**Hand-over after the visit to the rental firm**

They hire equipment to restaurants by the month, and their customers can't find enough waiting staff. They want a food delivery robot: a waiter figure that follows a magnetic strip from the kitchen to the table, says that it has arrived, and goes home when the guest sends it. They would take 200 a year. The units travel upright in vans, get bumped by chairs and are run by staff who change weekly.

**Must work with**
- Strip 30 mm wide and 1.2 mm thick, with 125 kHz tags at the tables
- Their 24 V chargers
- Aisles 800 mm wide, ramps of 1:12, door strips up to 5 mm

**Targets**
- Payload 10 kg; two 200 mm plates side by side, 750 to 1,000 mm above the floor
- No wider than 600 mm and no taller than 1.55 m, so staff see over it
- Turns round in a clear circle of 1.1 m
- Mass 45 kg, for two people at the van
- At least 0.5 m/s; a loaded emergency stop within 0.3 m on level floor, wet tile included
- Stays up under a 100 N push at 1.05 m, and under 200 N on the tray's front edge
- 8 hours on a charge at a mean 55 W
- Battery changed without tools; staff can push the robot away after an emergency stop or with a flat battery
- Stands spilt drinks and a nightly wipe with a damp cloth

**Money:** they will pay a price that leaves us about €3,000 to build one.

**Our side:** the usual machine, sheet-metal and welding shop with plastics forming, printing, painting and board assembly. Moulders, foundries, spring makers and component dealers are within a day's drive.

The designer's answer:

**What can knock it over**

A 10 kg tray held out in front of a slim figure decides most of this design. I expect about 51 kg empty, so 61 kg or 601 N loaded, with the centre of mass 449 mm up and 40 mm ahead of the column's axis. The cases that size things are:
- a push at 1.05 m
- a hand on the tray's edge
- a 1:12 ramp, which pulls back with 601 × 0.083 = 50 N
- half the loaded weight, 300 N, on one drive wheel when its suspension is at the stop

**Six wheels, two of them sprung**

Two driven wheels steer by their difference in speed, so the robot turns on the spot. With casters at one end only, a full tray or a push the other way would tip it. With rigid wheels at front, middle and rear, the driven pair would hang in the air at the foot of a ramp. The gap there is 123/12 × 186/309 = 6.2 mm.

So the drive wheels swing on arms and may drop 9.7 mm. Front wheels and rear casters carry the body, which also keeps the strip sensor at its height. The front wheels are omni wheels of 100 mm. They need no room to swivel, and they run on the swing arms' own pivot pins. Those pins lie 50 mm above the floor and 123 mm ahead of the axle, so braking takes only 50/123 = 0.41 of its force off the tyre.

A coil spring of 2.5 mm wire gives 1.29 N/mm. Fitted 50.5 mm short of its free length, it pushes with 65 N, and with the unit's own weight about 110 N rests on each tyre. Rubber buffers end the travel.

**Getting weight low and feet wide**

The bottom plate is 10 mm steel. The battery stands at the rear, on a pad just above it. A 25 mm steel counterweight of 5.2 kg lies round the battery and brings the loaded centre of mass back by 18 mm.

Eight levelling feet, bought for a few euros each, hang 7 mm above the floor under the shell's hem. Pushed forward, the robot rocks about 0.1 rad before the front feet touch, and the centre of mass moves 45 mm. It then takes 601 × 138/1,050 = 79 N to send it over, and about 74 N on the slant. A larger base would help, and the brief leaves room for one. I kept it at 504 mm wide, so that the robot still passes chairs in an 800 mm aisle, but a fall is worse.

**Motors that fit between the wheels**

Between the plate's spine and the motor's mounting cheek there are 59 mm, too few for an in-line gearmotor of this power. A right-angle gearhead lets the motor stand upright. A worm would do that too, but it would lock when staff push the robot, so the gears are bevel and spur, 30:1.

A 40 W motor at 3,000 rpm gives 0.127 N m × 30 × 0.7 = 2.7 N m and 0.65 m/s on a 125 mm wheel. The ramp asks 50 × 0.0625/2 = 1.6 N m a wheel, plus a little for rolling. At the driver's current limit the pair pushes with 2 × 4.4/0.0625 = 141 N. A square strip of 6 mm asks about 120 N from rest.

The gearhead doesn't carry the wheel. A 12 mm axle runs in two 6001 bearings in a turned housing, and an Oldham coupling takes up the offset between the welded cheeks.

Spring-applied brakes give about 2.3 N m a wheel with gear friction, or 74 N for the pair. From 0.65 m/s that is 0.18 m. On wet tile, plain polyurethane tyres with a friction of 0.3 would pass on only 59 N, and the stop would take 0.22 m. All 74 N ask for 37/(110 − 0.41 × 37) = 0.4, so the drive wheels have soft rubber tyres, ordered for that friction on wet tile.

**Carrying the tray inside the arms**

Arm shells strong enough for the tray would be thick and would creep. Instead, a 20 × 20 × 2 mm steel tube runs from the shoulder through each elbow into the palm. With all 200 N on one arm, 427 mm ahead of the shoulder, the stress is 85,400/756 = 113 MPa against a yield of 235.

A 12 mm aluminium shoulder bar joins both arms to the column. The column is four 20 mm square tubes at the corners of a 70 mm square. One large tube would be as strong, but here cables enter at any height, and the rear pair takes the electrics panel and console.

**Body shells at 200 a year**

Injection tools for five large shells, the tallest 584 mm, don't pay at this volume, and hand-laid glass fibre costs hours per robot. Base, skirt, torso, yoke and head are therefore rotationally moulded in PA6, closed, then cut open on the router and painted. That asks for walls of 4 to 5 mm, edge radii of 7 to 10 mm and joints that forgive.

The skirt is 584 mm tall and may swell by 0.8 %, or 4.7 mm. It is clamped at its hem only, and its waist slides on four pins. Hatch, arm halves, console, tray and visor are open shapes and are vacuum-formed. Neck and hands are printed. Structural steel is laser-cut, bent and welded, which needs only simple jigs.

**Spills, cables and a safe stop**

A foam gasket seals the skirt's hem, and a foam frame the hatch. The tray's screws sit on sealing washers.

The main board, motor drivers, relay, breaker and converters sit on one panel facing the hatch. One cable trunk runs up inside the column and branches to head and arms. Leads from the swinging motors hang in free loops and are gripped in glands at the top deck.

The latching stop button drops the motor relay and closes the brakes, while the logic stays on. A held release button frees the brakes for pushing, also with the power off. With no battery at all, two levers behind the hatch do it. Motors that are pushed generate current, so a diode leads it back to the battery.

**Building and mending**

Drive units are built first and bolted under the bottom plate. Then come battery box, pillars, top deck, column and panel. The shells are lowered over the column from the base up, followed by shoulders, arms, yoke, tray and head. The battery goes in last, before the hatch is closed.

Ten thumb screws open the hatch, and two more free the battery clamp. Wheels, casters and floor sensors are reached from below. A whole drive unit is the bad case: the figure has to come off from the head down.

**Check against the brief**

- **Payload 10 kg:** met; it adds 18 MPa in each arm tube, or 98 × 427/756 = 55 MPa with all of it at the front of one, against a yield of 235.
- **Two 200 mm plates:** met; they lie between the screw heads on a 442 × 294 mm floor, 880 mm up.
- **Width and height:** met; about 510 mm over the lamps in the base's flanks, or 510 + 2 × 31 = 572 mm with the wider base, and 1.40 m. That leaves 114 mm a side in the aisle.
- **Turning circle:** met; the tray's corners sweep 0.92 m. It can't turn round in the middle of an 800 mm aisle.
- **Mass 45 kg:** missed; 51.3 kg, and the larger base and battery will add to it. Steel low down was the price of stability, and without the counterweight it would still be 46 kg. A lighter robot tips sooner, so I ask the rental firm: can a tail lift or a third person take it at the van?
- **Speed:** met on the level; 0.65 m/s. Missed on ramps at 0.3 m/s; that stays open until better grip allows more or the rental firm accepts it.
- **Stop within 0.3 m:** 0.18 m by calculation, dry or wet, and 0.22 m if the tyres grip no better than 0.3 on wet tile; to be tested. On a wet ramp 74 − 50 = 24 N is left over, but only 9 N at 0.3, so ramps are driven at 0.3 m/s. The tyres' friction of 0.4 has yet to be proved on a wet ramp.
- **Ramps and 5 mm strips:** enough torque, wheel drop and, driving forward, foot clearance by calculation; to be tested. Backing on to a ramp, the tail feet need 90/12 = 7.5 mm and have 7, so they must hang higher. From rest, a 6 mm strip asks a friction of 60/(110 + 0.41 × 60) = 0.45, more than the tyres' 0.4 in the wet; the sum for 5 mm must be done, and the springs stiffened if it fails.
- **100 N push:** missed; it goes over from about 74 N forward loaded, 76 N backward and 95 N sideways empty. It starts to rock from 32 N, or from 24 N with the casters swivelled forward. To take 110 N, as the weights are estimates, base and feet must reach 34 × 1,050/503 = 71 mm further out in front, behind and at the corners, and 15 × 1,050/503 = 31 mm at each side. Feet and hem then have to hang higher for the ramp, so the tipping sum must be done anew.
- **200 N on the tray's edge:** it goes over at about 260 N by estimate, but rocks on to its feet earlier; to be tested.
- **8 hours:** 25.2 V × 20 Ah, less a tenth in reserve, over 55 W gives 8.2 hours; to be tested, as there is little in hand. Cells that have lost a tenth give only 7.4, so the battery must be larger.
- **24 V chargers, strip and tags:** to be tested with theirs; the chargers' plugs must suit the GX16 socket. First I ask the firm for their end voltage and current: the cells take 7 × 4.2 = 29.4 V, the charging fuse 5 A.
- **Battery without tools, pushing by hand:** met, though twelve thumb screws are slow.
- **Spills and wiping:** to be tested.
- **Arrival call, sending home:** voice module and touch button are in the model; to be tested.
- **Vans and chairs:** not shown; lashing points and the shells' strength in a bump must be worked out.
- **€3,000:** not costed; a priced parts list is due before release. Rotational moulding, laser-cut steel and catalogue wheels, casters and feet serve it.

**It still tips too easily**

The model that follows doesn't have the larger base, the higher feet or the larger battery yet. It isn't released until it passes the push and the wet ramp, and the rental firm must answer the van question before release too.

design.py (build123d, millimetres) builds the pieces and their assembly, and ends with product, the parts list, where each made piece names the folder of its shop programs. Its other words: bodies: what moves as one, the first standing still; joins: how the copies of a body hold; joints: a tree, each at 0 in the pose drawn; stops: copies that meet at the end of a range; rolls: how it runs on the floor; springs: their two ends; cables: drawn only; order: each copy with the way it comes from, and how far; show: about six seconds of the product at work; along: threaded on before the wire is fixed; carries: the load of its use; yearly: how many are made in a year; spec: the ratings, loads, sizes and flows of such a product; drives: what moves each axis; tools: tool points with their payload; tolerances: datums, sizes and fits that matter, by piece. Part 1 of 4:

FILE: design.py
"""Restaurant food delivery robot: a waiter figure that follows a magnetic strip on two driven wheels.

x points forward, y to the robot's left, z up; the origin lies on the floor, under the middle of the column.
"""
import functools
import math
from bisect import bisect

from build123d import *


# ================================================================ sizes of the skin
# Sections: height, back, front, half width, fullness (2 an ellipse, 3 to 4 a rounded square); on the yoke also the bust, and the cap sleeve's reach and lift.
# Base, torso and yoke are moulded shut a little below their hems, and cut open there.
BASE = ((-10, -209, 216, 243, 3), (40, -219, 226, 252, 3), (110, -214, 220, 248, 3), (170, -201, 203, 235, 3.05), (220, -182, 182, 215, 3.2), (244, -167, 166, 201, 3.3))
SKIRT = ((246, -153, 152, 187, 3.4), (330, -143, 149, 182, 3.3), (450, -133, 141, 174, 3.2), (600, -123, 129, 160, 3.1), (720, -110, 112, 145, 2.9),
         (785, -97, 102, 132, 2.8), (830, -75, 91, 111, 2.7))
TORSO = ((811, -91, 102, 126, 2.7), (850, -84, 101, 118, 2.8), (885, -81, 104, 114, 2.9), (925, -81, 115, 116, 3), (965, -81, 116, 116, 3), (1012, -79, 105, 114, 3))
YOKE = ((915, -89, 123, 123, 3, 0, 0, 0), (930, -89, 123, 124, 3, 1, 0, 0), (955, -89, 124, 127, 3, 6, 0, 0), (968, -89, 124, 129, 3, 7, 9, 3),
        (985, -89, 123, 130, 2.95, 5, 70, 32), (996, -89, 121, 131, 2.9, 4, 83, 41), (1016, -88, 114, 131, 2.8, 1, 72, 38), (1038, -85, 99, 129, 2.65, 0, 46, 28),
        (1058, -79, 77, 120, 2.4, 0, 19, 13), (1073, -70, 58, 100, 2.2, 0, 7, 5), (1085, -54, 40, 70, 2.1, 0, 0, 0))
HEAD = ((1120, -101, 83, 72, 2), (1160, -124, 114, 102, 2), (1210, -143, 131, 123, 2), (1260, -149, 135, 131, 2), (1310, -137, 127, 124, 2),
        (1350, -111, 107, 103, 2), (1378, -80, 73, 71, 2), (1394, -45, 37, 39, 2), (1400, -14, 6, 10, 2))
# The arm in its own plane: a point of its outer line, the point across from it, and its half thickness.
ARM = ((-47, 1070, 57, 1070, 35), (-42, 1015, 54, 1015, 35), (-34, 970, 51, 970, 34), (-24, 925, 50, 929, 33), (-14, 880, 54, 890, 33), (-5, 838, 61, 874, 34),
       (11, 808, 69, 865, 34), (50, 802, 82, 860, 34), (110, 803, 112, 858, 32), (170, 806, 170, 855, 30), (235, 812, 235, 852, 28), (275, 814, 275, 850, 27))
PALM = ((0, -20, 20, 24, 2), (25, -21, 17, 31, 2.4), (52, -21, 16, 39, 2.8), (80, -19, 15, 41, 3), (97, -15, 14, 39, 3))
# Fingers and thumb: root, tip, radius.
FINGERS = (((82, -29, -3), (110, -31, 4), 8), ((82, -10, -3), (118, -10, 5), 9), ((82, 10, -3), (122, 10, 5), 9), ((82, 29, -3), (116, 30, 5), 9), ((38, 28, -5), (78, 51, 2), 10))

THICK_WALL, THIN_WALL, PRINTED_WALL, PANEL = 5, 4, 3, 3
FORMED_WALL, TRAY_WALL, TRAY_SIDE, HATCH_WALL = 2.5, 2.7, 2.1, 4  # the deeper the draw, the thinner the sheet
SHELL_EDGE, SMALL_EDGE, HEAD_EDGE, BOND = 8, 7, 10, 0.2
BASE_HEM, SKIRT_HEM, TORSO_HEM, YOKE_HEM = 20, SKIRT[0][0], 820, 924
LUG_X, LUG_Y, LUG_W, LUG_Z, LUG_END_R = 25, 155, 22, 13, 10  # small lugs stand down from the base's hem, on its flanks and on its front
BASE_TOP, WAIST_Z, CHEST_Z, CHIN_Z = BASE[-1][0], SKIRT[-1][0], TORSO[-1][0], HEAD[0][0]
SKIRT_OPENING, WAIST_OPENING, CHEST_OPENING = (274, 240, 50), (110, 150, 8), (108, 108, 6)  # length, width, corner
ARCH_FOOT, ARCH_CROWN, ARCH_TOP, ARCH_R, ARCH_FLARE = 53, 38, 998, 36, (105, 8)
NECK_R, NECK_TOP_R, NECK_HOLE, NECK_FOOT = 57, 51, 121, 1060
ARM_Y, SHOULDER_X, ARM_TOP, WRIST_X, FOREARM_Z, SEAM_DRAFT, SEAM_GAP = 167, 7, 1023, 235, 832, 4, 0.15
SLEEVE_X, SLEEVE_HALF, ARM_HOLE_X, ARM_HOLE = 3, 68, 6, (103, 68, 20)
VISOR_EDGE = ((89, 1341), (105, 1298), (117, 1287), (140, 1287), (140, 1253), (115, 1253), (104, 1244), (97, 1230))  # left half: y, z
VISOR_WINDOW = ((83, 1333), (97, 1296), (97, 1252), (91, 1238))
VISOR_BACK, VISOR_TAB_R, VISOR_RUN_OUT, VISOR_TAPE, TEMPLE_SLOT, TEMPLE_AT = 40, 8, 0.1, 1, (46, 24, 5), (68, 1270)
EAR_X, EAR_Z, EAR_D, EAR_HOLE, EAR_LENS, EAR_PROUD, EAR_DEPTH, EAR_SINK = -26, 1260, 88, 76, 58, 8, 20, 4.7
LAMP_X, LAMP_Z, LAMP_HOLE, LAMP_LENS, LAMP_SHOULDER, LAMP_DEPTH, LAMP_SINK = 7, 150, 125, 108, 12, 26, 0.8
LAMP_THROAT, LAMP_SCREW_R, LAMP_THREAD, EAR_BOARD, LAMP_BOARD = 44, 29, 7.5, ((68, 34), 8), ((68, 48), 8)
SONAR_Y, SONAR_Z, SONAR_D, SONAR_HEAD = (-130, 0, 130), 123, 18, 23
PORT_Z, CHARGE_FUSE_Z, PORT_AT = 453, 483, (-124, -124)
HATCH_Z, HATCH_OPENING, HATCH_SIZE, HATCH_GAP, HATCH_SEAL_T = 518, (184, 484, 12), (216, 524, 30), 4, 6
# The skirt swells by up to 0.8 %, and slides under the hatch from the middle row outward: 1 at the next rows, which have 1.25 of play, and 2 at the ends, which have 2.5.
HATCH_SCREWS = ((100, 0, 7), (100, 125, 8), (100, -125, 8), (68, 251, 10.5), (68, -251, 10.5))  # y, z from the hatch's middle, and the hole
HATCH_SHOULDER_D, HATCH_SHOULDER_L, HATCH_THREAD, HATCH_KNOB = 5.5, 8.05, 5, (18, 3)  # the shoulder is 8 +0.1, so the knob never clamps the hatch
YOKE_SCREWS = ((88, 934, 5), (82, 997, 8))  # in the back: y, z, and the gap to the torso
YOKE_PAD_AT, YOKE_PAD = (100, 945), (20, 10)

# ================================================================ sizes of the tray
TRAY_X, TRAY_DEPTH, TRAY_WIDTH, TRAY_RISE, TRAY_R = 278, 312, 460, 11.5, 12
BAND_H, BAND_T, BAND_Z, BAND_GAP, TRAY_DECK_T, TRAY_DECK_Z, TRAY_DRAFT = 28, 3, 860, 1, 5, 872, 10
FOREARM_SCREW_X, PALM_SCREW_X, FRONT_SCREW_X, LONG_SCREW_L, SLEEVE_D = 150, 326, 390, 90, 6.5  # the first two run on through the arm, and their tips show under it
TRAY_SCREWS = [(x - TRAY_X, s * ARM_Y) for x in (FOREARM_SCREW_X, PALM_SCREW_X, FRONT_SCREW_X) for s in (1, -1)]
TRAY_WINDOWS = (((82, 90, 12), (96, 102, 3, 3)), ((82, 26, 12), (192, 404, 2, 2)))  # in the deck: length, width and corner; pitches and counts
EDGE_BREAK = 0.3
GRID_PITCH, GRID_CELLS, GRID_RIB = 16, (17, 26), (1.5, 0.3)  # the ribs that keep dishes from sliding: width, height
POST_X, TUBE_END, PALM_SLOT, NUT_BAR, NUT_BAR_T = (252, 296), 307, 79, (66, 15, 1), 5
TRAY_SONAR_X, TRAY_SONAR_Y, TRAY_SONAR_Z, TRAY_SONAR_FOOT, TRAY_SONAR_T = 426, 165, 846, (-18, 9), 3
BUTTON_X, BUTTON_Z, BUTTON_SIDE, BUTTON_DEPTH, BUTTON_GLASS, BUTTON_SCREW = 262, 850, 74, 18, 70, (22, 16)

# ================================================================ sizes of the chassis
# The robot weighs 51.3 kg, and its centre of mass lies at x = -6, z = 361; with 10 kg on the tray at x = 40, z = 449.
# A push of 32 to 73 N at the shoulder rocks it toward its anti-tip feet. It goes over from 74 N forward (loaded), 76 backward and 95 sideways (empty), or with 260 N on the tray's front edge.
# Under full braking with 10 kg, the rear casters keep 11 N m in hand.
PLATE_Z, PLATE_T, PLATE_BACK, PLATE_HALF, PLATE_R = 78, 10, -200, 232, 145
WELL_X, SPINE_HALF, NOSE_WINDOW_X, NOSE_WINDOW = (-42, 78), 31, 155, (66, 160, 10)
PLATE_WING, WHEEL_NOTCH, PLATE_NOSE = ((78, 152), (98, 152), (98, 222), (121, 222), (132, 156), (166, 156)), (108, 17), ((205, 103), (212, 50))  # the notch: its back and half width
WEIGHT_FRONT, WEIGHT_T, WEIGHT_SCREW = -118, 25, (-165, 85)
PILLAR_L, PILLAR_AF, PILLARS = 136, 16, [(110, 77), (110, -77), (-62, 142), (-62, -142)]
DECK_X, DECK_SIZE, TOP_T = -8, (280, 310, 20), 5
PLATE_TOP = PLATE_Z + PLATE_T
TOP_Z = PLATE_TOP + PILLAR_L
DECK_TOP = TOP_Z + TOP_T
HEM_STUD_AT, HEM_HOLE, HEM_WASHER_T, TRUNK_HOLE, LEVER_WINDOW = (90, 134), 8, 2, 40, (42, 186, 3)
GLAND_AT, GLAND_D, GLAND_AF, GLAND_H, GLAND_THREAD, GLAND_NUT_H = (40, 103), 20, 24, 24, 12, 5
GLAND_WAYS = {"motor": (3, -3, 4.5), "encoder": (3, 3, 3.5), "brake": (-3, 3, 3.5), "lamp": (-3, -3, 3.5)}  # x, y and diameter of each lead
CASTERS = [(-140, 142), (-140, -142)]
CASTER_D, CASTER_W, CASTER_TRAIL, CASTER_PLATE, CASTER_HOLES = 60, 22, 16, (50, 50, 6), 38
OMNI_D, OMNI_W, OMNI_HUB, OMNI_ROLLER, OMNI_ROLLERS = 100, 30, 15, 22, 10
# Anti-tip feet reach out under the hem: front, wing, flank and tail. Set 7 above the floor, they clear a door strip of 6 and the foot of a 1:12 ramp.
FEET, FOOT_GAP = [(x, s * y) for x, y in ((198, 45), (110, 210), (-55, 219), (-189, 45)) for s in (1, -1)], 7
FOOT_BASE, FOOT_D, FOOT_AF, FOOT_NECK, FOOT_STUD = (50, 2.5, 5), 12, 14, 10, 70  # the base: diameter, height at its rim and in its middle
BATTERY_X, BATTERY_SIZE, BOX_T, BOX_H, BOX_SCREW_Y, BOX_PAD = -96, (74, 140, 150), 1.5, 45, 50, 4  # 42 cells 18650, 7 in series
BATTERY_Z = PLATE_TOP + BOX_T + BOX_PAD
BATTERY_TOP = BATTERY_Z + BATTERY_SIZE[2]
PLUG_AT, PLUG_SIZE, PLUG_L, PLUG_SUNK = (-24, -52), (8, 16, 1), 21, 7  # XT60
CLAMP_W, CLAMP_REACH, CLAMP_RISE, CLAMP_SLOT = 94, 40, 20, 6
GUIDE_X, GUIDE_Z, GUIDE_L, GUIDE_SCREW_Y, GUIDE_FOOT = 128, 32, 100, 35, (112, 18)
READER_HOLES, READER_SPACER = (76, 42), 30
SPEAKER_AT, SPEAKER_HOLES, SPEAKER_CONE, SPEAKER_H = (90, 34), 53, 54, 28

# ================================================================ sizes of the electrics
# All but sensors and lamps sit on one panel, which faces the hatch. Places on it are y and z.
PANEL_Z, PANEL_SIZE, PANEL_T, PANEL_SCREW_Z = 634, (188, 248, 6), 2, 665
RAIL_Z, RAIL_L, DEVICE_HALF, DEVICE_STEP = 545, 170, 40, (22, 44)  # with the battery lifted over the hatch's sill, a hand has 65 between its handle and the devices
# On the rail: y, width, depth.
RAIL_DEVICES = {"Charge diode": (-76, 12, 56), "Terminal block": (-50, 30, 54), "Motor relay": (-26, 16, 66), "Circuit breaker": (-8, 18, 70), "Control fuse": (6, 8, 56),
                "Converter 12 V": (33, 35, 55), "Converter 5 V": (65, 18, 55)}
BOARD_T, BOARD_LIFT, MODULE_HOLES, MODULE_H = 1.6, 6, 56, 20
MAIN_Z, MAIN_SIZE, MAIN_HOLES = 712, (80, 170), [(x, y) for x in (-20, 20) for y in (-79, 0, 79)]
DRIVER_AT, DRIVER_SIZE, DRIVER_HOLES = (55, 630), (70, 56), [(x, y) for x in (-31, 31) for y in (-24, 24)]
EYE_X, EYE_Z, EYE_BOARD, EYE_HOLES, EYE_Y, EYE_R = 70, 1281, ((168, 76), 16), 26, 48, 30
# Sockets of the main board: x, y of their middles; its x points up.
SOCKETS = {"left brake": (-33, 72), "left drive": (-33, 56), "5 V": (-33, 39), "voice": (-33, 23), "12 V": (-33, 8), "relay": (-33, -9), "battery": (-33, -23),
           "guide": (-33, -38), "right drive": (-33, -56), "right brake": (-33, -72), "left lamp": (0, 79), "right lamp": (0, -79),
           "left sonar": (33, 70), "sonar": (33, 54), "left tray": (33, 38), "stop": (33, 24), "screen": (33, 9), "head": (33, -6), "button": (33, -20),
           "right tray": (33, -36), "tag": (33, -53), "right sonar": (33, -70), "release": (18, -47)}
EYE_SOCKETS = {"head": (14, 10), "left ear": (12, -20), "right ear": (-12, -20)}
DRIVER_SOCKETS = {"supply": (-26, 0), "motor": (4, 19), "logic": (27, 0), "encoder": (0, -21)}

# ================================================================ sizes of a drive unit
WHEEL_D, WHEEL_W, TRACK = 125, 30, 340
AXLE_X, AXLE_Z = 30, WHEEL_D / 2  # between the centres of mass of the empty and the loaded robot
SWING_Y, SWING_HALF, SWING_T, SWING_WEB, WELD_LAND, SWING_RANGE = 120, 30, 3, 62, 5, (-4.5, 4)  # the wheel drops 9.7 and rises 8.5; foot and crest of a 1:12 ramp ask 6.2
# The pivot pin is also the front wheel's axle. It lies so low that braking takes only 0.41 of its force off the tyre.
PIVOT_X, PIVOT_UP, PIN_D, BUSH_D, BUSH_L, BUSH_FLANGE = 123, OMNI_D / 2 - AXLE_Z, 10, 14, 8, (18, 2)  # from the axle
CHEEK_X, CHEEK_BOTTOM, EAR_ROOT, EAR_R = (-58, 40), -27, 7, 12
BLOCK_SECTION = (-78, EAR_R, -EAR_R, PLATE_Z - OMNI_D / 2)  # back, front, bottom and top, from the pivot
BLOCK_HALF, BLOCK_THROAT, BLOCK_HOLE_X, BLOCK_SCREW_Y, BLOCK_PIN_Y, BLOCK_PIN_DEPTH, SPRING_PIN = 23.4, -54, -65, 7, 17, 13, (5, 20)
# The welded fork may come out 1 wider or narrower. Shim packs, picked at assembly, take that up beside each bush and under the clip, and leave 0.1 to 0.3 of end play.
SHIM = (10.1, 16, 1.5)  # DIN 988; as drawn, each pack is at the middle of its range of 0.3 to 2.7
PIN_HEAD, PIN_GROOVE, PIN_L = (16, 3), (2 * SWING_HALF + SHIM[2] + 0.2, 1.1, 8), 67
GEARBOX_HALF, MOTOR_X, MOTOR_HOLES, MOTOR_PILOT = 27, -22, (52, 24), 20
MOTOR_STACK = {"motor": (26, 168), "brake": (22, 188), "encoder": (18, 200)}  # radius, and its top above the floor
LEVER_AT, LEVER_D, LEVER_Z, LEVER_TOP = (-75, 84), 6, 178, 305  # the knobs stand in the hatch's opening, beside the battery's way
GEARBOX_Y = SWING_Y - SWING_HALF - GEARBOX_HALF
SHAFT_D, SHAFT_FLAT, COUPLING_Y, COUPLING_D, COUPLING_L, COUPLING_HUB = 10, 4.5, 96, 25, 28, 9
SET_SCREW_Y = (COUPLING_Y + COUPLING_HUB / 2, COUPLING_Y + COUPLING_L - COUPLING_HUB / 2)
AXLE_D, LAND_D, BEARING_D, BEARING_W, BEARING_Y = 12, 15, 28, 8, (129, 149)  # 6001-2RS
BEARING_SEAT_D, BUSH_TIGHT = 12.01, 0.03  # m5 under the turning inner rings; r7 on the bushes
AXLE_START, AXLE_END, KEY_Y, KEY_L, KEY_W = COUPLING_Y + COUPLING_L - COUPLING_HUB, 186.5, 170, 16, 4  # key to DIN 6885
HOUSING_START, HOUSING_END, HOUSING_D, HOUSING_FLANGE, HOUSING_HOLES = 127, 160.5, 36, (60, 5), (40, 32)
CIRCLIP_GROOVE = (29.4, 1.3)  # DIN 472
# 1.29 N/mm and 65 N as fitted: with the unit's own weight 110 N on the tyre, and 98 at the foot of a ramp.
SPRING_X, SPRING_WIRE, SPRING_D, SPRING_COILS, SPRING_FREE = -30, 2.5, 35, 9, 150
SPRING_SEAT = (SPRING_D + 1, 43, SWING_T)
SPRING_SPACER = (6.5, 25, 55)  # bore, outside, length
GUIDE_TOP = TOP_Z - SPRING_SPACER[2]
SPRING_FITTED = TOP_Z - AXLE_Z - SWING_WEB
GUIDE_D, GUIDE_BODY, GUIDE_SHANK, GUIDE_THREAD, GUIDE_SLOT, BUFFER_T = 17, 28, 37, 12, (23, 10.5), 5

# ================================================================ sizes of the column
TUBE, TUBE_WALL, POST_WALL, TUBE_R, UPRIGHT_AT, ELBOW_R = 20, 2, 3, 2, 35, 60
COLUMN_SIDE, FOOT_T, FOOT_WIDTH, FOOT_BOLT = 104, 5, 170, (36, 70)
CAP_Z, CAP_T, CAP_SCREWS = 1018, 6, 38
COLLAR_T, WAIST_SCREW, CHEST_SCREW = 5, (18, 88), (18, 64)
# The skirt is clamped at its hem alone. Its waist slides on four pins and under the torso's hem, so it may come out 6 longer or shorter, and swell.
WAIST_PLAY, WAIST_PIN_L, WAIST_HOLE = 8, 25, 12
WAIST_PLATE_TOP = WAIST_Z - THICK_WALL - WAIST_PLAY
BAR_NECK = (16, 110, 136)  # where it passes the yoke's side: its front edge, from and to
BAR_Z, BAR_T, BAR_W, BAR_CROSSING, ARM_FLANGE, ARM_SCREWS = CAP_Z + CAP_T, 12, 56, 80, (62, 42, 10), (44, 24)
POST_FLANGE_T, POST_TOP, EYE_POST_TOP, NECK_SCREW_Z, HEAD_SCREW_AT, HEAD_HOLE, HEAD_PLATE = 5, 1112, 1322, 1098, 26, 32, (100, 3)
NECK_TOP = CHIN_Z - HEAD_PLATE[1]
NECK_HUB, NECK_HUB_ROOT_R = (34, 34, 4), 8  # the hub that carries the head on the neck post: length, width, corner
POST_Z = BAR_Z + BAR_T + POST_FLANGE_T
ARM_PAD_Z, ARM_PAD_T, GASKET, GASKET_OPENING, GASKET_T = 965, 10, (290, 354, 100), (274, 300, 70), 3
CONSOLE_X, CONSOLE_Z, CONSOLE_SIZE, CONSOLE_DEPTH, CONSOLE_DRAFT = -101, 921, (132, 152, 12), 28, 4
CONSOLE_OPENING, CONSOLE_SCREW_Z = (140, 160, 14), (856, 892)
SCREEN_Z, SCREEN_CUTOUT, SCREEN_HOLES, SWITCH_Z, POWER_Y = 946, (106, 70, 4), (114, 78), 874, 51
STOP_HOLE, POWER_D, HOLDER_D = 22.5, 16, 12  # the stop button's hole is that of IEC 60947-5-1, 22.3 to 22.7

CLEAR = {3: 3.4, 4: 4.5, 5: 5.5, 6: 6.6, 8: 9}  # clearance holes
PITCH = {3: 0.5, 4: 0.7, 5: 0.8, 6: 1, 8: 1.25, 12: 1.75}
INSERT_D = 5  # the hole that the M4 insert's maker asks for; its knurl stands beyond that
CLINCH_D, CLINCH_NUT_D, GROMMET_D, GROMMET_L, POST_SINK, BRACKET_T, SEAL_WASHER_T = 4.2, 5.4, 13, 16, 11.2, 2, 1.5
RIVET_NUT_D, RIVET_NUT_L, RIVET_NUT_HEAD, WELD_NUT_H, SLEEVE_TIGHT = 6, 10, 1, 6.4, 0.08
SIDES = (1, -1)
UP = (Align.CENTER, Align.CENTER, Align.MIN)
DOWN = (Align.CENTER, Align.CENTER, Align.MAX)


# ================================================================ lofts, seats and sketches
def even(rows, count):
    """Rows at even steps, on curves that pass through the given ones and never overshoot them."""
    steps = [math.hypot(b[0] - a[0], max(abs(v - u) for u, v in zip(a[1:], b[1:]))) for a, b in zip(rows, rows[1:])]
    rates = [[(v - u) / h for u, v in zip(a, b)] for a, b, h in zip(rows, rows[1:], steps)]
    slopes = [rates[0], *([2 * p * q / (p + q) if p * q > 0 else 0 for p, q in zip(a, b)] for a, b in zip(rates, rates[1:])), rates[-1]]
    out = []
    for i in range(count):
        s, k = i * sum(steps) / (count - 1), 0
        while k < len(steps) - 1 and s > steps[k]:
            s, k = s - steps[k], k + 1
        t, h = s / steps[k], steps[k]
        out.append([(1 + 2 * t) * (1 - t) ** 2 * a + t * (1 - t) ** 2 * h * p + t * t * (3 - 2 * t) * b + t * t * (t - 1) * h * q
                    for a, b, p, q in zip(rows[k], rows[k + 1], slopes[k], slopes[k + 1])])
    return out


def ring(z, back, front, half, full, bust=0, reach=0, lift=0, count=32):
    """Points round one section, starting at the back."""
    points = []
    for k in range(count):
        angle = 360 * k / count - 180
        c, s = math.cos(math.radians(angle)), math.sin(math.radians(angle))
        r = (abs(c) ** full + abs(s) ** full) ** (-1 / full) + bust / half * math.exp(-((abs(angle) - 36) / 16) ** 2)
        x = (back + front) / 2 + (front - back) / 2 * r * c
        sleeve = math.exp(-abs((x - SLEEVE_X) / SLEEVE_HALF) ** 5)
        points.append(Vector(x, (half + reach * sleeve) * r * s, z + lift * sleeve * (r * s) ** 2))
    return points


def outline(points):
    """A section's right and left half, as two curves that meet smoothly."""
    half, edges = len(points) // 2, []
    for first in (0, half):
        run = [points[(first + k) % len(points)] for k in range(-1, half + 2)]
        edges.append(Edge.make_spline(run[1:-1], [(run[2] - run[0]) / 2, (run[-1] - run[-3]) / 2], parameters=list(range(half + 1)), scale=False))
    return Wire(edges)


@functools.cache
def hull(rows, wall=0, edge=0, count=18):
    """The smooth solid through rows, its flat ends rounded by edge; with wall, the solid that lies so far inside it."""
    count, n = (2 * count, 64) if rows == YOKE else (count, 32)  # the sleeves need a finer net
    grid = [ring(*row, count=n) for row in even(rows, 5 * count + 1)]
    if wall:
        last = len(grid) - 1
        inward = lambda i, k: (grid[min(i + 1, last)][k] - grid[max(i - 1, 0)][k]).cross(grid[i][(k + 1) % n] - grid[i][k - 1]).normalized()
        lines = [[grid[i][k] + inward(i, k) * wall for i in range(last + 1)] for k in range(n)]
        low, high = rows[0][0] + wall, rows[-1][0] - wall
        drops = [sum(line[i].Z - point.Z for line, point in zip(lines, grid[i])) / n for i in range(last + 1)]
        heights = [[point.Z + drop for point in points] for points, drop in zip(grid, drops)]
        heights = [[low] * n, *(zs for zs in heights if low + 0.1 < min(zs) and max(zs) < high - 0.1), [high] * n]

        def at(line, z):
            i = min(max(bisect([p.Z for p in line], z), 1), last)
            return line[i - 1] + (line[i] - line[i - 1]) * ((z - line[i - 1].Z) / (line[i].Z - line[i - 1].Z))
        grid = [[at(line, z) for line, z in zip(lines, zs)] for zs in heights]
    solid = Solid.make_loft([outline(grid[round(i * (len(grid) - 1) / count)]) for i in range(count + 1)])
    ends = solid.faces().filter_by(GeomType.PLANE).sort_by(Axis.Z)
    rims = [rim for face in ends if face.area > 2000 for rim in face.edges()]
    return solid.fillet(edge - wall, rims) if edge else solid


@functools.cache
def limb(wall=0):
    """The half of the arm's solid that lies toward +y."""
    sections = []
    for x0, z0, x1, z1, half in even(ARM, 30):
        middle, across = Vector(x0 + x1, 0, z0 + z1) / 2, Vector(x1 - x0, 0, z1 - z0) / 2
        across -= across.normalized() * wall
        points = [middle + across * math.cos(k * math.pi / 12) + Vector(0, half - wall, 0) * math.sin(k * math.pi / 12) for k in range(13)]
        sections.append(Wire([Edge.make_spline(points, parameters=list(range(13))), Edge.make_line(points[-1], points[0])]))
    return Solid.make_loft(sections)


@functools.cache
def seat(rows, start, toward):
    """The plane that touches the skin where a ray meets it; its z points outward, its x lies level."""
    point, normal = min(hull(rows).find_intersection_points(Axis(start, toward)), key=lambda hit: (hit[0] - Vector(start)).length)
    return Plane(point, x_dir=Vector(0, 0, 1).cross(normal), z_dir=normal)


def sonar_seats():
    return [seat(BASE, (400, y, SONAR_Z), (-1, 0, 0)) for y in SONAR_Y]


def lug_seats():
    """On the floor, under the middle of the wall; x runs along the hem."""
    skins = [seat(BASE, start, toward) for s in SIDES for start, toward in (((LUG_X, s * 400, BASE_HEM), (0, -s, 0)), ((400, s * LUG_Y, BASE_HEM), (-1, 0, 0)))]
    return [Plane((skin.origin.X, skin.origin.Y, 0), x_dir=skin.x_dir).location * Pos(Y=THICK_WALL / 2) for skin in skins]


def lug_ends():
    return [[(place * Pos(X=-s * (LUG_W / 2 + LUG_END_R))).position for s in SIDES] for place in lug_seats()]


def lamp_seats():
    return [seat(BASE, (LAMP_X, s * 400, LAMP_Z), (0, -s, 0)).offset(-LAMP_SINK) for s in SIDES]


def ear_seats():
    return [seat(HEAD, (EAR_X, s * 400, EAR_Z), (0, -s, 0)).offset(EAR_PROUD - EAR_SINK) for s in SIDES]


def port_seats():
    """Of the charging socket and of its fuse."""
    return [seat(SKIRT, (2 * PORT_AT[0], 2 * PORT_AT[1], z), (-PORT_AT[0], -PORT_AT[1], 0)) for z in (PORT_Z, CHARGE_FUSE_Z)]


def hatch_seats():
    return [seat(SKIRT, (-400, s * y, HATCH_Z + z), (1, 0, 0)) for y, z, d in HATCH_SCREWS for s in SIDES]


def hatch_holes():
    """Their seats on the hatch's outside, and their diameters."""
    return [(plane.offset(HATCH_GAP + HATCH_WALL), HATCH_SCREWS[k // 2][2]) for k, plane in enumerate(hatch_seats())]


def yoke_seats():
    return [seat(YOKE, (-400, s * y, z), (1, 0, 0)) for y, z, gap in YOKE_SCREWS for s in SIDES]


def torso_seats():
    """Under the yoke's screws."""
    return [plane.offset(-THIN_WALL - YOKE_SCREWS[k // 2][2]) for k, plane in enumerate(yoke_seats())]


def pad_seats():
    return [seat(TORSO, (400, s * YOKE_PAD_AT[0], YOKE_PAD_AT[1]), (-1, 0, 0)) for s in SIDES]


def four(x, y):
    return [(a * x, b * y) for a in SIDES for b in SIDES]


def back_plane(x, z):
    """Looks out of the robot's back."""
    return Plane((x, 0, z), x_dir=(0, -1, 0), z_dir=(-1, 0, 0))


def rounded(size, plane=Plane.XY):
    with BuildSketch(plane) as sketch:
        RectangleRounded(*size)
    return sketch.sketch


def mirrored(half, radius, plane):
    """A symmetric outline from the corners of its one half."""
    with BuildSketch(plane) as sketch:
        Polygon(*half[::-1], *((-u, v) for u, v in half), align=None)
        fillet(sketch.vertices(), radius)
    return sketch.sketch


def bent(points, thickness, plane):
    """The section of a sheet that is bent along a centre line, with an inside radius of one thickness."""
    with BuildSketch(plane) as sketch:
        with BuildLine():
            FilletPolyline(*points, radius=1.5 * thickness)
        trace(line_width=thickness)
    return sketch.sketch


def turned(points):
    """A half section about z, from radii and heights."""
    with BuildSketch(Plane.XZ) as sketch:
        Polygon(*points, align=None)
    return sketch.sketch


def arch():
    """It runs out into the hem."""
    wide, rise = ARCH_FLARE
    half = [(wide, YOKE_HEM - 20), (wide, YOKE_HEM - 2), (ARCH_FOOT, YOKE_HEM + rise), (ARCH_CROWN, ARCH_TOP)]
    with BuildSketch(Plane.YZ) as sketch:
        Polygon(*half, *((-y, z) for y, z in half[::-1]), align=None)
        for radius, corners in zip((7, 7, 12, ARCH_R), sketch.vertices().group_by(Axis.Y)):
            fillet([v for v in sketch.vertices() if any(v.distance_to(corner) < 0.01 for corner in corners)], radius)
    return sketch.sketch


def arm_hole(side):
    """An oval of four arcs, 3 clear of the arm."""
    a, b, end_r = ARM_HOLE[0] / 2, ARM_HOLE[1] / 2, ARM_HOLE[2]
    side_r = ((a - end_r) ** 2 + b ** 2 - end_r ** 2) / (2 * (b - end_r))
    x, y = side_r * (a - end_r) / (side_r - end_r), end_r * (side_r - b) / (side_r - end_r)
    with BuildSketch(Plane((ARM_HOLE_X, side * ARM_Y, ARM_TOP + 6))) as sketch:
        with BuildLine():
            for s in SIDES:
                ThreePointArc((s * x, -y), (s * a, 0), (s * x, y))
                ThreePointArc((-x, s * y), (0, s * b), (x, s * y))
        make_face()
    return sketch.sketch


def armpit_slot(side):
    """Behind the arm it opens the arm hole down to the hem, so that the yoke lifts off over the shoulder bar."""
    back, front = -BAR_W / 2 - 3, BAR_NECK[0] + 3
    return rounded((front - back, 90, 5), Plane(((back + front) / 2, 0, YOKE_HEM + 33), x_dir=(1, 0, 0), z_dir=(0, side, 0)))


def console_opening():
    return rounded(CONSOLE_OPENING, back_plane(0, CONSOLE_Z))


def hatch_opening():
    return rounded(HATCH_OPENING, back_plane(0, HATCH_Z))


def hatch_outline():
    return rounded(HATCH_SIZE, back_plane(0, HATCH_Z))


def visor_window():
    return mirrored(VISOR_WINDOW, 8, Plane.YZ)


def temple_slot(side):
    return rounded(TEMPLE_SLOT, Plane((TEMPLE_AT[0], 0, TEMPLE_AT[1]), x_dir=(1, 0, 0), z_dir=(0, side, 0)))


def visor_outline(wider=0):
    return mirrored([(y + wider, z) for y, z in VISOR_EDGE], 7, Plane.YZ)


@functools.cache
def pan(size, depth, draft, wall=0):
    """A drafted pan on its floor at z = 0, opening toward -z; size is that of the floor's inside."""
    length, width, corner = size
    spread = (depth + 2 * wall) * math.tan(math.radians(draft))
    with BuildPart() as part:
        for z, grow in ((wall, wall), (-depth - wall, wall + spread)):
            with BuildSketch(Plane.XY.offset(z)):
                RectangleRounded(length + 2 * grow, width + 2 * grow, corner + grow)
        loft(ruled=True)
        fillet(part.edges().group_by(Axis.Z)[-1], PANEL + wall)
    return part.part


# ================================================================ the shells
def make_base_shell():
    with BuildPart() as part:
        add(hull(BASE, 0, SHELL_EDGE))
        add(hull(BASE, THICK_WALL, SHELL_EDGE), mode=Mode.SUBTRACT)
        split(bisect_by=Plane.XY.offset(LUG_Z))
        with BuildSketch(Plane.XY.offset(BASE_HEM)):
            Circle(400)
            with Locations(*lug_seats()):
                Rectangle(LUG_W + 2 * LUG_END_R, 3 * THICK_WALL, mode=Mode.SUBTRACT)
            with Locations(*[end for ends in lug_ends() for end in ends]):
                Circle(LUG_END_R)
        extrude(amount=-BASE_HEM, mode=Mode.SUBTRACT)
        extrude(rounded(SKIRT_OPENING, Plane.XY.offset(BASE_TOP)), 10, both=True, mode=Mode.SUBTRACT)
        with Locations(*[(x, y, BASE_TOP) for x, y in four(*HEM_STUD_AT)]):
            Cylinder(HEM_HOLE / 2, 20, mode=Mode.SUBTRACT)
        with Locations(*[plane.location for plane in lamp_seats()]):
            Cylinder(LAMP_HOLE / 2, 50, mode=Mode.SUBTRACT)
        with Locations(*[plane.location for plane in sonar_seats()]):
            Cylinder(SONAR_D / 2 + 0.25, 30, mode=Mode.SUBTRACT)
    return part.part


def make_skirt():
    with BuildPart() as part:
        add(hull(SKIRT, 0, SMALL_EDGE))
        add(hull(SKIRT, THICK_WALL, SMALL_EDGE), mode=Mode.SUBTRACT)
        for size, z in ((SKIRT_OPENING, SKIRT_HEM), (WAIST_OPENING, WAIST_Z)):
            extrude(rounded(size, Plane.XY.offset(z)), 8, both=True, mode=Mode.SUBTRACT)
        extrude(hatch_opening(), 200, mode=Mode.SUBTRACT)
        for places, z, d in ((HEM_STUD_AT, SKIRT_HEM, HEM_HOLE), (WAIST_SCREW, WAIST_Z, WAIST_HOLE)):
            with Locations(*[(x, y, z) for x, y in four(*places)]):
                Cylinder(d / 2, 16, mode=Mode.SUBTRACT)
        with Locations(*[plane.location for plane in hatch_seats()]):
            Cylinder(INSERT_D / 2, 20, mode=Mode.SUBTRACT)
        for plane, d in zip(port_seats(), (POWER_D, HOLDER_D)):
            with Locations(plane.location):
                Cylinder(d / 2 + 0.25, 20, mode=Mode.SUBTRACT)
    return part.part


def hatch_layer(inside, outside):
    """What lies within the hatch's outline, between two heights above the skirt."""
    with BuildPart() as part:
        add(hull(SKIRT, -outside))
        extrude(hatch_outline(), 200, mode=Mode.INTERSECT)
        add(hull(SKIRT, -inside), mode=Mode.SUBTRACT)
    return part.part


def make_service_hatch():
    with BuildPart() as part:
        add(hatch_layer(HATCH_GAP, HATCH_GAP + HATCH_WALL))
        for plane, d in hatch_holes():
            with Locations(plane.location):
                Cylinder(d / 2, 20, mode=Mode.SUBTRACT)
    return part.part


def make_hatch_seal():
    """It fills the lap out to the hatch's edge, so that what runs down the back stays outside. The screws' shoulders squeeze it from 6 to 4."""
    # laid round the opening with its joint at the bottom, and drawn as one frame
    with BuildPart() as part:
        add(hatch_layer(0, HATCH_SEAL_T))
        extrude(hatch_opening(), 200, mode=Mode.SUBTRACT)
        with Locations(*[plane.location for plane in hatch_seats()]):  # punched, and snug on the shoulders
            Cylinder(HATCH_SHOULDER_D / 2, 20, mode=Mode.SUBTRACT)
    return part.part


def make_torso():
    with BuildPart() as part:
        add(hull(TORSO, 0, SMALL_EDGE))
        add(hull(TORSO, THIN_WALL, SMALL_EDGE), mode=Mode.SUBTRACT)
        split(bisect_by=Plane.XY.offset(TORSO_HEM))
        extrude(rounded(CHEST_OPENING, Plane.XY.offset(CHEST_Z)), 8, both=True, mode=Mode.SUBTRACT)
        extrude(console_opening(), 200, mode=Mode.SUBTRACT)
        with Locations(*[(x, y, CHEST_Z) for x, y in four(*CHEST_SCREW)]):
            Cylinder(CLEAR[6] / 2, 16, mode=Mode.SUBTRACT)
        with Locations(*[plane.location for plane in torso_seats()]):
            Cylinder(INSERT_D / 2, 16, mode=Mode.SUBTRACT)
    return part.part


def make_yoke():
    """Bodice and cap sleeves in one moulding; its unmoulded inside stands 4 clear of the torso."""
    with BuildPart() as part:
        add(hull(YOKE, 0, SMALL_EDGE))
        add(hull(YOKE, THIN_WALL, SMALL_EDGE), mode=Mode.SUBTRACT)
        split(bisect_by=Plane.XY.offset(YOKE_HEM))
        with Locations((0, 0, YOKE[-1][0])):
            Cylinder(NECK_HOLE / 2, 80, mode=Mode.SUBTRACT)
        for side in SIDES:
            extrude(arm_hole(side), 100, dir=(0, 0, -1), mode=Mode.SUBTRACT)
        for opening in (arch(), console_opening(), armpit_slot(1), armpit_slot(-1)):
            extrude(opening, 200, mode=Mode.SUBTRACT)
        with Locations(*[plane.location for plane in yoke_seats()]):
            Cylinder(CLEAR[5] / 2, 24, mode=Mode.SUBTRACT)
    return part.part


def head_screws():
    return four(HEAD_SCREW_AT, HEAD_SCREW_AT)


def make_neck():
    with BuildPart() as part:
        with BuildSketch(Plane.XZ):
            with BuildLine():
                for r, top in ((0, NECK_TOP), (PRINTED_WALL, NECK_TOP - THIN_WALL)):
                    Line((NECK_R - r, NECK_FOOT), (NECK_R - r, NECK_FOOT + 24))
                    Spline((NECK_R - r, NECK_FOOT + 24), (NECK_TOP_R - r, top), tangents=((0, 1), (-0.1, 1)))
                    Line((NECK_TOP_R - r, top), (0, top))
                Line((0, NECK_TOP), (0, NECK_TOP - THIN_WALL))
                Line((NECK_R, NECK_FOOT), (NECK_R - PRINTED_WALL, NECK_FOOT))
            make_face()
        revolve(axis=Axis.Z)
        extrude(rounded(NECK_HUB, Plane.XY.offset(NECK_FOOT)), NECK_TOP - NECK_FOOT - 1)  # the hub on the neck post
        fillet(part.faces().filter_by(Axis.Z).sort_by(Axis.Z)[-2].inner_wires()[0].edges(), NECK_HUB_ROOT_R)
        extrude(rounded((TUBE + 0.6, TUBE + 0.6, 1), Plane.XY.offset(NECK_FOOT)), NECK_TOP, mode=Mode.SUBTRACT)
        chamfer(part.faces().filter_by(Axis.Z).group_by(Axis.Z)[0].sort_by(SortBy.AREA)[0].inner_wires()[0].edges(), 0.8)
        with Locations((0, 0, NECK_TOP)):
            with Locations(*head_screws()):
                Cylinder(CLEAR[4] / 2, 10, mode=Mode.SUBTRACT)
        with Locations(back_plane(-TUBE / 2 - 4, NECK_SCREW_Z).location):
            Cylinder(CLEAR[3] / 2, 10, mode=Mode.SUBTRACT)
            Cylinder(4.5, NECK_R, align=UP, mode=Mode.SUBTRACT)
    return part.part


def make_head():
    with BuildPart() as part:
        add(hull(HEAD, 0, HEAD_EDGE))
        add(hull(HEAD, THIN_WALL, HEAD_EDGE), mode=Mode.SUBTRACT)
        for opening in (visor_window(), temple_slot(1), temple_slot(-1)):
            extrude(opening, 200, mode=Mode.SUBTRACT)
        with Locations(*[plane.location for plane in ear_seats()]):
            Cylinder(EAR_HOLE / 2, 50, mode=Mode.SUBTRACT)
        with Locations((0, 0, CHIN_Z)):
            Cylinder(HEAD_HOLE / 2, 16, mode=Mode.SUBTRACT)
            with Locations(*head_screws()):
                Cylinder(INSERT_D / 2, 16, mode=Mode.SUBTRACT)
    return part.part


def visor_layer(inside, outside):
    """What lies within the visor's outline, between two heights above the head."""
    (_, tab_top), (_, tab_bottom) = VISOR_EDGE[3:5]
    with BuildPart() as part:
        add(hull(HEAD, -outside))
        split(bisect_by=Plane.YZ.offset(VISOR_BACK))
        extrude(visor_outline(), 200, mode=Mode.INTERSECT)
        add(hull(HEAD, -inside), mode=Mode.SUBTRACT)
        with BuildSketch(Plane.XZ):  # the tabs' ends are rounded
            with Locations((VISOR_BACK - VISOR_RUN_OUT, (tab_top + tab_bottom) / 2)):
                Rectangle(2 * VISOR_TAB_R, 50)
                RectangleRounded(50, tab_top - tab_bottom + 2 * VISOR_RUN_OUT, VISOR_TAB_R, align=(Align.MIN, Align.CENTER), mode=Mode.SUBTRACT)
        extrude(amount=200, both=True, mode=Mode.SUBTRACT)
    return part.part


def make_visor():
    return visor_layer(VISOR_TAPE, VISOR_TAPE + PANEL)


def make_visor_tape():
    """The head comes off whole; the tape is cut only for the boards inside it."""
    # laid in strips along the visor's rim, and drawn as one frame
    with BuildPart() as part:
        add(visor_layer(0, VISOR_TAPE))
        for opening in (visor_window(), temple_slot(1), temple_slot(-1)):
            extrude(opening, 200, mode=Mode.SUBTRACT)
    return part.part


@functools.cache
def make_left_arm_half():
    """One of each half makes an arm; the bonded seam lies at y = 0."""
    with BuildPart() as part:
        add(Pos(Y=-SEAM_DRAFT) * limb())
        with Locations((WRIST_X - SEAM_GAP, SEAM_GAP / 2, ARM_TOP)):
            Box(400, 50, 400, align=(Align.MAX, Align.MIN, Align.MAX), mode=Mode.INTERSECT)
        add(Pos(Y=-SEAM_DRAFT) * limb(FORMED_WALL), mode=Mode.SUBTRACT)
        with Locations((FOREARM_SCREW_X, 0, FOREARM_Z)):
            Cylinder(CLEAR[5] / 2, 80, mode=Mode.SUBTRACT)
    return part.part


def make_right_arm_half():
    with BuildPart() as part:
        add(mirror(make_left_arm_half(), Plane.XZ, mode=Mode.PRIVATE))
    return part.part


@functools.cache
def make_left_hand():
    """Palm up; the origin lies in the wrist, on the arm tube's axis."""
    wrist = Plane((0, 0, 0), x_dir=(0, 0, 1), z_dir=(1, 0, 0))
    with BuildPart() as part:
        add(wrist.location * hull(PALM, count=8))
        with BuildSketch(wrist):  # the spigot that the arm halves are bonded to
            Ellipse(PALM[0][2] - FORMED_WALL - 0.8, PALM[0][3] - FORMED_WALL - 0.7)
        extrude(amount=-14)
        for root, tip, radius in FINGERS:
            way = Vector(tip) - Vector(root)
            with BuildSketch(Plane((Vector(root) + Vector(tip)) / 2, x_dir=way, z_dir=way.cross(Vector(0, 0, 1)))):
                SlotCenterToCenter(way.length, 2 * radius)
                split(bisect_by=Plane.XZ)
            revolve(axis=Axis(root, way))
        extrude(rounded((TUBE + 2 * BOND, TUBE + 2 * BOND, 1), wrist.offset(-20)), PALM_SLOT + 26.5, mode=Mode.SUBTRACT)
        with BuildSketch():  # holes for the tray posts, and the cable's way out
            with Locations(*[(x - WRIST_X, 0) for x in POST_X]):
                Circle(5)
            with Locations((PALM_SLOT, 0)):
                SlotOverall(12, 10)
        extrude(amount=30, mode=Mode.SUBTRACT)
        with Locations((PALM_SCREW_X - WRIST_X, 0)):
            Cylinder(CLEAR[5] / 2, 60, mode=Mode.SUBTRACT)
    return part.part


def make_right_hand():
    with BuildPart() as part:
        add(mirror(make_left_hand(), Plane.XZ, mode=Mode.PRIVATE))
    return part.part


def arm_pad_outline():
    """It fills the arm, and its slit slips over the tube."""
    half = [(41, 8), (27, 23), (2, 28), (-24, 23), (-37, TUBE / 2 - 1), (-TUBE / 2 - 3, TUBE / 2 - 1), (-TUBE / 2, TUBE / 2), (TUBE / 2, TUBE / 2)]
    return half + [(x, -y) for x, y in half[::-1]]


def make_arm_pad():
    with BuildPart() as part:
        with BuildSketch():
            Polygon(*arm_pad_outline(), align=None)
        extrude(amount=ARM_PAD_T)
    return part.part


def make_hem_gasket():
    """The hem nuts draw the skirt down on to distance washers, and so squeeze it by a third; what is spilt down the skirt stays outside."""
    with BuildPart() as part:
        with BuildSketch():
            RectangleRounded(*GASKET)
            RectangleRounded(*GASKET_OPENING, mode=Mode.SUBTRACT)
        extrude(amount=GASKET_T)
    return part.part


# ================================================================ lamps
def lamp_screws():
    return [(s * LAMP_SCREW_R, 0) for s in SIDES]


def ear_sections():
    """Outside and bore, from the face inward."""
    outside = [(EAR_D / 2 - 3, 0), (EAR_D / 2, -3), (EAR_D / 2, -EAR_PROUD), (EAR_HOLE / 2 - 0.2, -EAR_PROUD), (EAR_HOLE / 2 - 0.2, 1 - EAR_DEPTH), (EAR_HOLE / 2 - 1.2, -EAR_DEPTH)]
    bore = [(EAR_LENS / 2, 0), (EAR_LENS / 2, -PANEL), (EAR_LENS / 2 - 2, -PANEL), (LAMP_THROAT / 2, 2 - EAR_DEPTH), (LAMP_THROAT / 2, -EAR_DEPTH)]
    return outside, bore


def lamp_sections():
    r = LAMP_HOLE / 2 - 0.2
    outside = [(r - 1.5, 0), (r, -1.5), (r, -LAMP_SHOULDER), (r + 3, -LAMP_SHOULDER), (r + 3, -LAMP_DEPTH)]
    bore = [(LAMP_LENS / 2, 0), (LAMP_LENS / 2, -PANEL - 1), (LAMP_LENS / 2 - 3, -PANEL - 1), (LAMP_THROAT / 2, 10 - LAMP_DEPTH), (LAMP_THROAT / 2, -LAMP_DEPTH)]
    return outside, bore


def bezel(outside, bore):
    with BuildPart() as part:
        revolve(turned(outside + bore[::-1]), Axis.Z)
        with Locations(*[(x, y, bore[-1][1]) for x, y in lamp_screws()]):
            Cylinder(1.5, LAMP_THREAD, align=UP, mode=Mode.SUBTRACT)
    return part.part


def make_ear_bezel():
    return bezel(*ear_sections())


def make_lamp_surround():
    return bezel(*lamp_sections())


def lens(seat_d):
    with BuildPart() as part:
        Cylinder(seat_d / 2 - 0.2, PANEL, align=UP)
    return part.part


def make_ear_lens():
    return lens(EAR_LENS)


def make_lamp_lens():
    return lens(LAMP_LENS)


# ================================================================ circuit boards
def board(size, corner, holes):
    with BuildPart() as part:
        with BuildSketch():
            RectangleRounded(*size, corner)
            with Locations(*holes):
                Circle(1.6, mode=Mode.SUBTRACT)
        extrude(amount=BOARD_T)
    return part.part


def make_main_board():
    return board(MAIN_SIZE, 3, MAIN_HOLES)


def make_motor_driver_board():
    return board(DRIVER_SIZE, 3, DRIVER_HOLES)


def make_eye_board():
    return board(*EYE_BOARD, both(0, EYE_HOLES))


def make_ear_board():
    return board(*EAR_BOARD, lamp_screws())


def make_lamp_board():
    return board(*LAMP_BOARD, lamp_screws())


# ================================================================ the tray
TRAY_FLOOR = (TRAY_DEPTH - 18, TRAY_WIDTH - 18, 6)


def tray_grid():
    with BuildSketch() as sketch:
        Rectangle(*(count * GRID_PITCH + GRID_RIB[0] for count in GRID_CELLS))
        with GridLocations(GRID_PITCH, GRID_PITCH, *GRID_CELLS):
            Rectangle(GRID_PITCH - GRID_RIB[0], GRID_PITCH - GRID_RIB[0], mode=Mode.SUBTRACT)
    return sketch.sketch


def make_tray():
    """Drawn as it lies on its forming tool, floor up."""
    with BuildPart() as part:
        add(Pos(Z=TRAY_WALL - TRAY_SIDE) * pan(TRAY_FLOOR, TRAY_RISE + 4, TRAY_DRAFT, TRAY_SIDE))  # the floor stays thicker than the sides
        split(bisect_by=Plane.XY.offset(-TRAY_RISE))
        add(pan(TRAY_FLOOR, TRAY_RISE + 4, TRAY_DRAFT), mode=Mode.SUBTRACT)
        extrude(tray_grid(), -GRID_RIB[1])
        with Locations(*TRAY_SCREWS):
            Cylinder(CLEAR[5] / 2, 10, mode=Mode.SUBTRACT)
    return part.part


def case_screws():
    return [(BUTTON_X - TRAY_X + s * BUTTON_SCREW[0], -TRAY_WIDTH / 2, BUTTON_Z + BUTTON_SCREW[1] - BAND_Z) for s in SIDES]

def make_tray_frame():
    with BuildPart() as part:
        with BuildSketch():
            RectangleRounded(TRAY_DEPTH, TRAY_WIDTH, TRAY_R)
            offset(amount=-BAND_T, mode=Mode.SUBTRACT)
            with Locations((-TRAY_DEPTH / 2, 0)):  # the ends meet at the back, and are welded
                Rectangle(20, BAND_GAP, mode=Mode.SUBTRACT)
        extrude(amount=BAND_H)
        with Locations(*case_screws()):
            Cylinder(1.5, 10, rotation=(90, 0, 0), mode=Mode.SUBTRACT)
    return part.part


def tray_posts():
    return [(x - TRAY_X, s * ARM_Y) for s in SIDES for x in POST_X]


def sonar_bracket_screws():
    return [(TRAY_SONAR_X - TRAY_X + TRAY_SONAR_FOOT[0], s * TRAY_SONAR_Y + t * TRAY_SONAR_FOOT[1]) for s in SIDES for t in SIDES]


def make_tray_deck():
    """Fingers reach its windows from below, so the cut edges are broken on both faces."""
    inset = BAND_T + 0.2
    with BuildPart() as part:
        with BuildSketch():
            RectangleRounded(TRAY_DEPTH - 2 * inset, TRAY_WIDTH - 2 * inset, TRAY_R - inset)
            for size, grid in TRAY_WINDOWS:
                with GridLocations(*grid):
                    RectangleRounded(*size, mode=Mode.SUBTRACT)
        extrude(amount=TRAY_DECK_T)
        chamfer(part.faces().filter_by(Axis.Z).edges(), EDGE_BREAK)
        with Locations(*TRAY_SCREWS):
            Hole(2)
        with Locations(*sonar_bracket_screws()):
            Hole(1.5)
        with Locations(*[(x, y, TRAY_DECK_T) for x, y in tray_posts()]):
            CounterSinkHole(CLEAR[5] / 2, POST_SINK / 2, counter_sink_angle=90)
    return part.part


def make_sensor_bracket():
    """The origin lies on the sensor's axis, in the front face."""
    top, middle = TRAY_DECK_Z - TRAY_SONAR_Z, TRAY_SONAR_T / 2
    with BuildPart() as part:
        extrude(bent([(-middle, -14), (-middle, top - middle), (-25, top - middle)], TRAY_SONAR_T, Plane.XZ), 15, both=True)
        fillet(part.edges().filter_by(Axis.X).group_by(Axis.Z)[0], 12)
        Cylinder(SONAR_D / 2 + 0.25, 10, rotation=(0, 90, 0), mode=Mode.SUBTRACT)
        with Locations(*[(TRAY_SONAR_FOOT[0], s * TRAY_SONAR_FOOT[1], top) for s in SIDES]):
            Cylinder(CLEAR[3] / 2, 10, mode=Mode.SUBTRACT)
    return part.part


BUTTON_REBATE, BUTTON_POCKET, BUTTON_CORNER, BUTTON_BACK, BUTTON_GROMMET = (BUTTON_GLASS, BUTTON_GLASS, 4), (66, 66, 5), 3, 3, 6


def make_button_case():
    """Its back lies at z = 0."""
    with BuildPart() as part:
        extrude(rounded((BUTTON_SIDE, BUTTON_SIDE, BUTTON_CORNER)), BUTTON_DEPTH)
        extrude(rounded(BUTTON_REBATE, Plane.XY.offset(BUTTON_DEPTH)), -PANEL, mode=Mode.SUBTRACT)
        extrude(rounded(BUTTON_POCKET, Plane.XY.offset(BUTTON_BACK)), BUTTON_DEPTH, mode=Mode.SUBTRACT)
        with Locations(*[(s * BUTTON_SCREW[0], BUTTON_SCREW[1]) for s in SIDES]):
            Cylinder(CLEAR[3] / 2, 10, mode=Mode.SUBTRACT)
        Cylinder(BUTTON_GROMMET / 2, 10, mode=Mode.SUBTRACT)
    return part.part


# ================================================================ the chassis
def hole_pattern(centres, spacing):
    return [(x + u, y + v) for x, y in centres for u, v in four(spacing[0] / 2, spacing[1] / 2)]


def both(x, y):
    return [(x, s * y) for s in SIDES]


PIVOTS, SPRINGS = both(AXLE_X + PIVOT_X, SWING_Y), both(AXLE_X + SPRING_X, SWING_Y)
BLOCK_SCREWS, BLOCK_PINS = ([(x + u, y + v) for x, y in PIVOTS for u, v in both(BLOCK_HOLE_X, half)] for half in (BLOCK_SCREW_Y, BLOCK_PIN_Y))
CASTER_SCREWS = hole_pattern(CASTERS, (CASTER_HOLES,) * 2)
SPEAKER_SCREWS = hole_pattern(both(*SPEAKER_AT), (SPEAKER_HOLES,) * 2)
READER_SCREWS = hole_pattern([(0, 0)], READER_HOLES)
BATTERY_PAD, PAD_HOLE = (BATTERY_SIZE[0] - 4, BATTERY_SIZE[1] - 4, 4), 12
BATTERY_WINDOW = (BATTERY_SIZE[0] + 6, BATTERY_SIZE[1] + 6, 3)
# On the panel, from its middle and as seen through the hatch.
BOARD_SCREWS = ([(y, MAIN_Z + x - PANEL_Z) for x, y in MAIN_HOLES]
                + [(s * DRIVER_AT[0] + x, DRIVER_AT[1] + y - PANEL_Z) for s in SIDES for x, y in DRIVER_HOLES])
MODULE_SCREWS = [(0, DRIVER_AT[1] + s * MODULE_HOLES / 2 - PANEL_Z) for s in SIDES]
RAIL_SCREWS, PANEL_SCREWS = ([(s * UPRIGHT_AT, z - PANEL_Z) for s in SIDES] for z in (RAIL_Z, PANEL_SCREW_Z))


def make_bottom_plate():
    """A tail under the battery and a nose between the front wheels; the drive units swing on either side of the spine between them."""
    (well_back, well_front), (notch_back, notch) = WELL_X, WHEEL_NOTCH
    half = [(PLATE_BACK, PLATE_HALF), (well_back, PLATE_HALF), (well_back, SPINE_HALF), (well_front, SPINE_HALF), *PLATE_WING,
            (PLATE_WING[-1][0], SWING_Y + notch), (notch_back, SWING_Y + notch), (notch_back, SWING_Y - notch), *PLATE_NOSE]
    with BuildPart() as part:
        with BuildSketch():
            Polygon(*half[::-1], *((x, -y) for x, y in half), align=None)
            fillet([v for v in vertices() if v.X > PLATE_BACK + 1], 6)
            fillet(vertices().group_by(Axis.X)[0], PLATE_R)
            with Locations((NOSE_WINDOW_X, 0)):
                RectangleRounded(*NOSE_WINDOW, mode=Mode.SUBTRACT)
            for places, d in ((PILLARS, CLEAR[8]), (FEET, FOOT_D), (both(*WEIGHT_SCREW), 8), (CASTER_SCREWS + BLOCK_SCREWS, 6), (BLOCK_PINS, SPRING_PIN[0]), ([(0, 0)], GROMMET_D),
                              (READER_SCREWS + both(*GUIDE_FOOT) + both(BATTERY_X, BOX_SCREW_Y), 4)):
                with Locations(*places):
                    Circle(d / 2, mode=Mode.SUBTRACT)
        extrude(amount=PLATE_T)
    return part.part


def make_counterweight():
    """It lies on the plate's tail, round the battery box, and balances the loaded tray."""
    with BuildPart() as part:
        with BuildSketch():
            with Locations((PLATE_BACK, 0)):
                RectangleRounded(3 * PLATE_R, 2 * PLATE_HALF, PLATE_R, align=(Align.MIN, Align.CENTER))
            split(bisect_by=Plane.YZ.offset(WEIGHT_FRONT), keep=Keep.BOTTOM)
            with Locations((BATTERY_X, 0)):
                Rectangle(BATTERY_SIZE[0] + 12, BATTERY_SIZE[1] + 12, mode=Mode.SUBTRACT)
            fillet([v for v in vertices() if v.X > PLATE_BACK + 1], 6)
            with Locations(*both(*WEIGHT_SCREW)):
                Circle(CLEAR[8] / 2, mode=Mode.SUBTRACT)
        extrude(amount=WEIGHT_T)
    return part.part


def make_top_deck():
    with BuildPart() as part:
        with BuildSketch():
            with Locations((DECK_X, 0)):
                RectangleRounded(*DECK_SIZE)
            with Locations((BATTERY_X, 0)):
                RectangleRounded(*BATTERY_WINDOW, mode=Mode.SUBTRACT)
            with Locations((BATTERY_X + (BATTERY_WINDOW[0] - LEVER_WINDOW[0]) / 2, 0)):
                RectangleRounded(*LEVER_WINDOW, mode=Mode.SUBTRACT)
            for places, d in ((PILLARS + four(*FOOT_BOLT), CLEAR[8]), (SPRINGS, CLEAR[6]), (four(*HEM_STUD_AT), 5), (SPEAKER_SCREWS, 4), (both(*SPEAKER_AT), SPEAKER_CONE),
                              ([(0, 0)], TRUNK_HOLE), (both(*GLAND_AT), GLAND_D + 0.5)):
                with Locations(*places):
                    Circle(d / 2, mode=Mode.SUBTRACT)
        extrude(amount=TOP_T)
    return part.part


def make_mounting_panel():
    return plate(PANEL_SIZE, PANEL_T, (RAIL_SCREWS + PANEL_SCREWS, CLEAR[5]), (BOARD_SCREWS, CLINCH_D), (MODULE_SCREWS, CLINCH_NUT_D))


PILLAR_THREAD = 18


def make_pillar():
    with BuildPart() as part:
        with BuildSketch():
            RegularPolygon(PILLAR_AF / 2, 6, major_radius=False)
        extrude(amount=PILLAR_L)
        Cylinder(4, PILLAR_THREAD, align=UP, mode=Mode.SUBTRACT)
        with Locations((0, 0, PILLAR_L)):
            Cylinder(4, PILLAR_THREAD, align=DOWN, mode=Mode.SUBTRACT)
    return part.part


def make_battery_box():
    x, y, floor = BATTERY_SIZE[0] / 2 + 0.5 + BOX_T / 2, BATTERY_SIZE[1] / 2 + 0.5 + BOX_T / 2, BOX_T / 2
    with BuildPart() as part:
        extrude(bent([(-x, BOX_H), (-x, floor), (x, floor), (x, BOX_H)], BOX_T, Plane.XZ), y - 4, both=True)
        extrude(bent([(-y, BOX_H), (-y, floor), (y, floor), (y, BOX_H)], BOX_T, Plane.YZ), x - 4, both=True)
        with Locations(*both(0, BOX_SCREW_Y)):
            Cylinder(CLEAR[4] / 2, 10, mode=Mode.SUBTRACT)
    return part.part


def make_battery_pad():
    with BuildPart() as part:
        with BuildSketch():
            RectangleRounded(*BATTERY_PAD)
            with Locations(*both(0, BOX_SCREW_Y)):
                Circle(PAD_HOLE / 2, mode=Mode.SUBTRACT)
        extrude(amount=BOX_PAD)
    return part.part
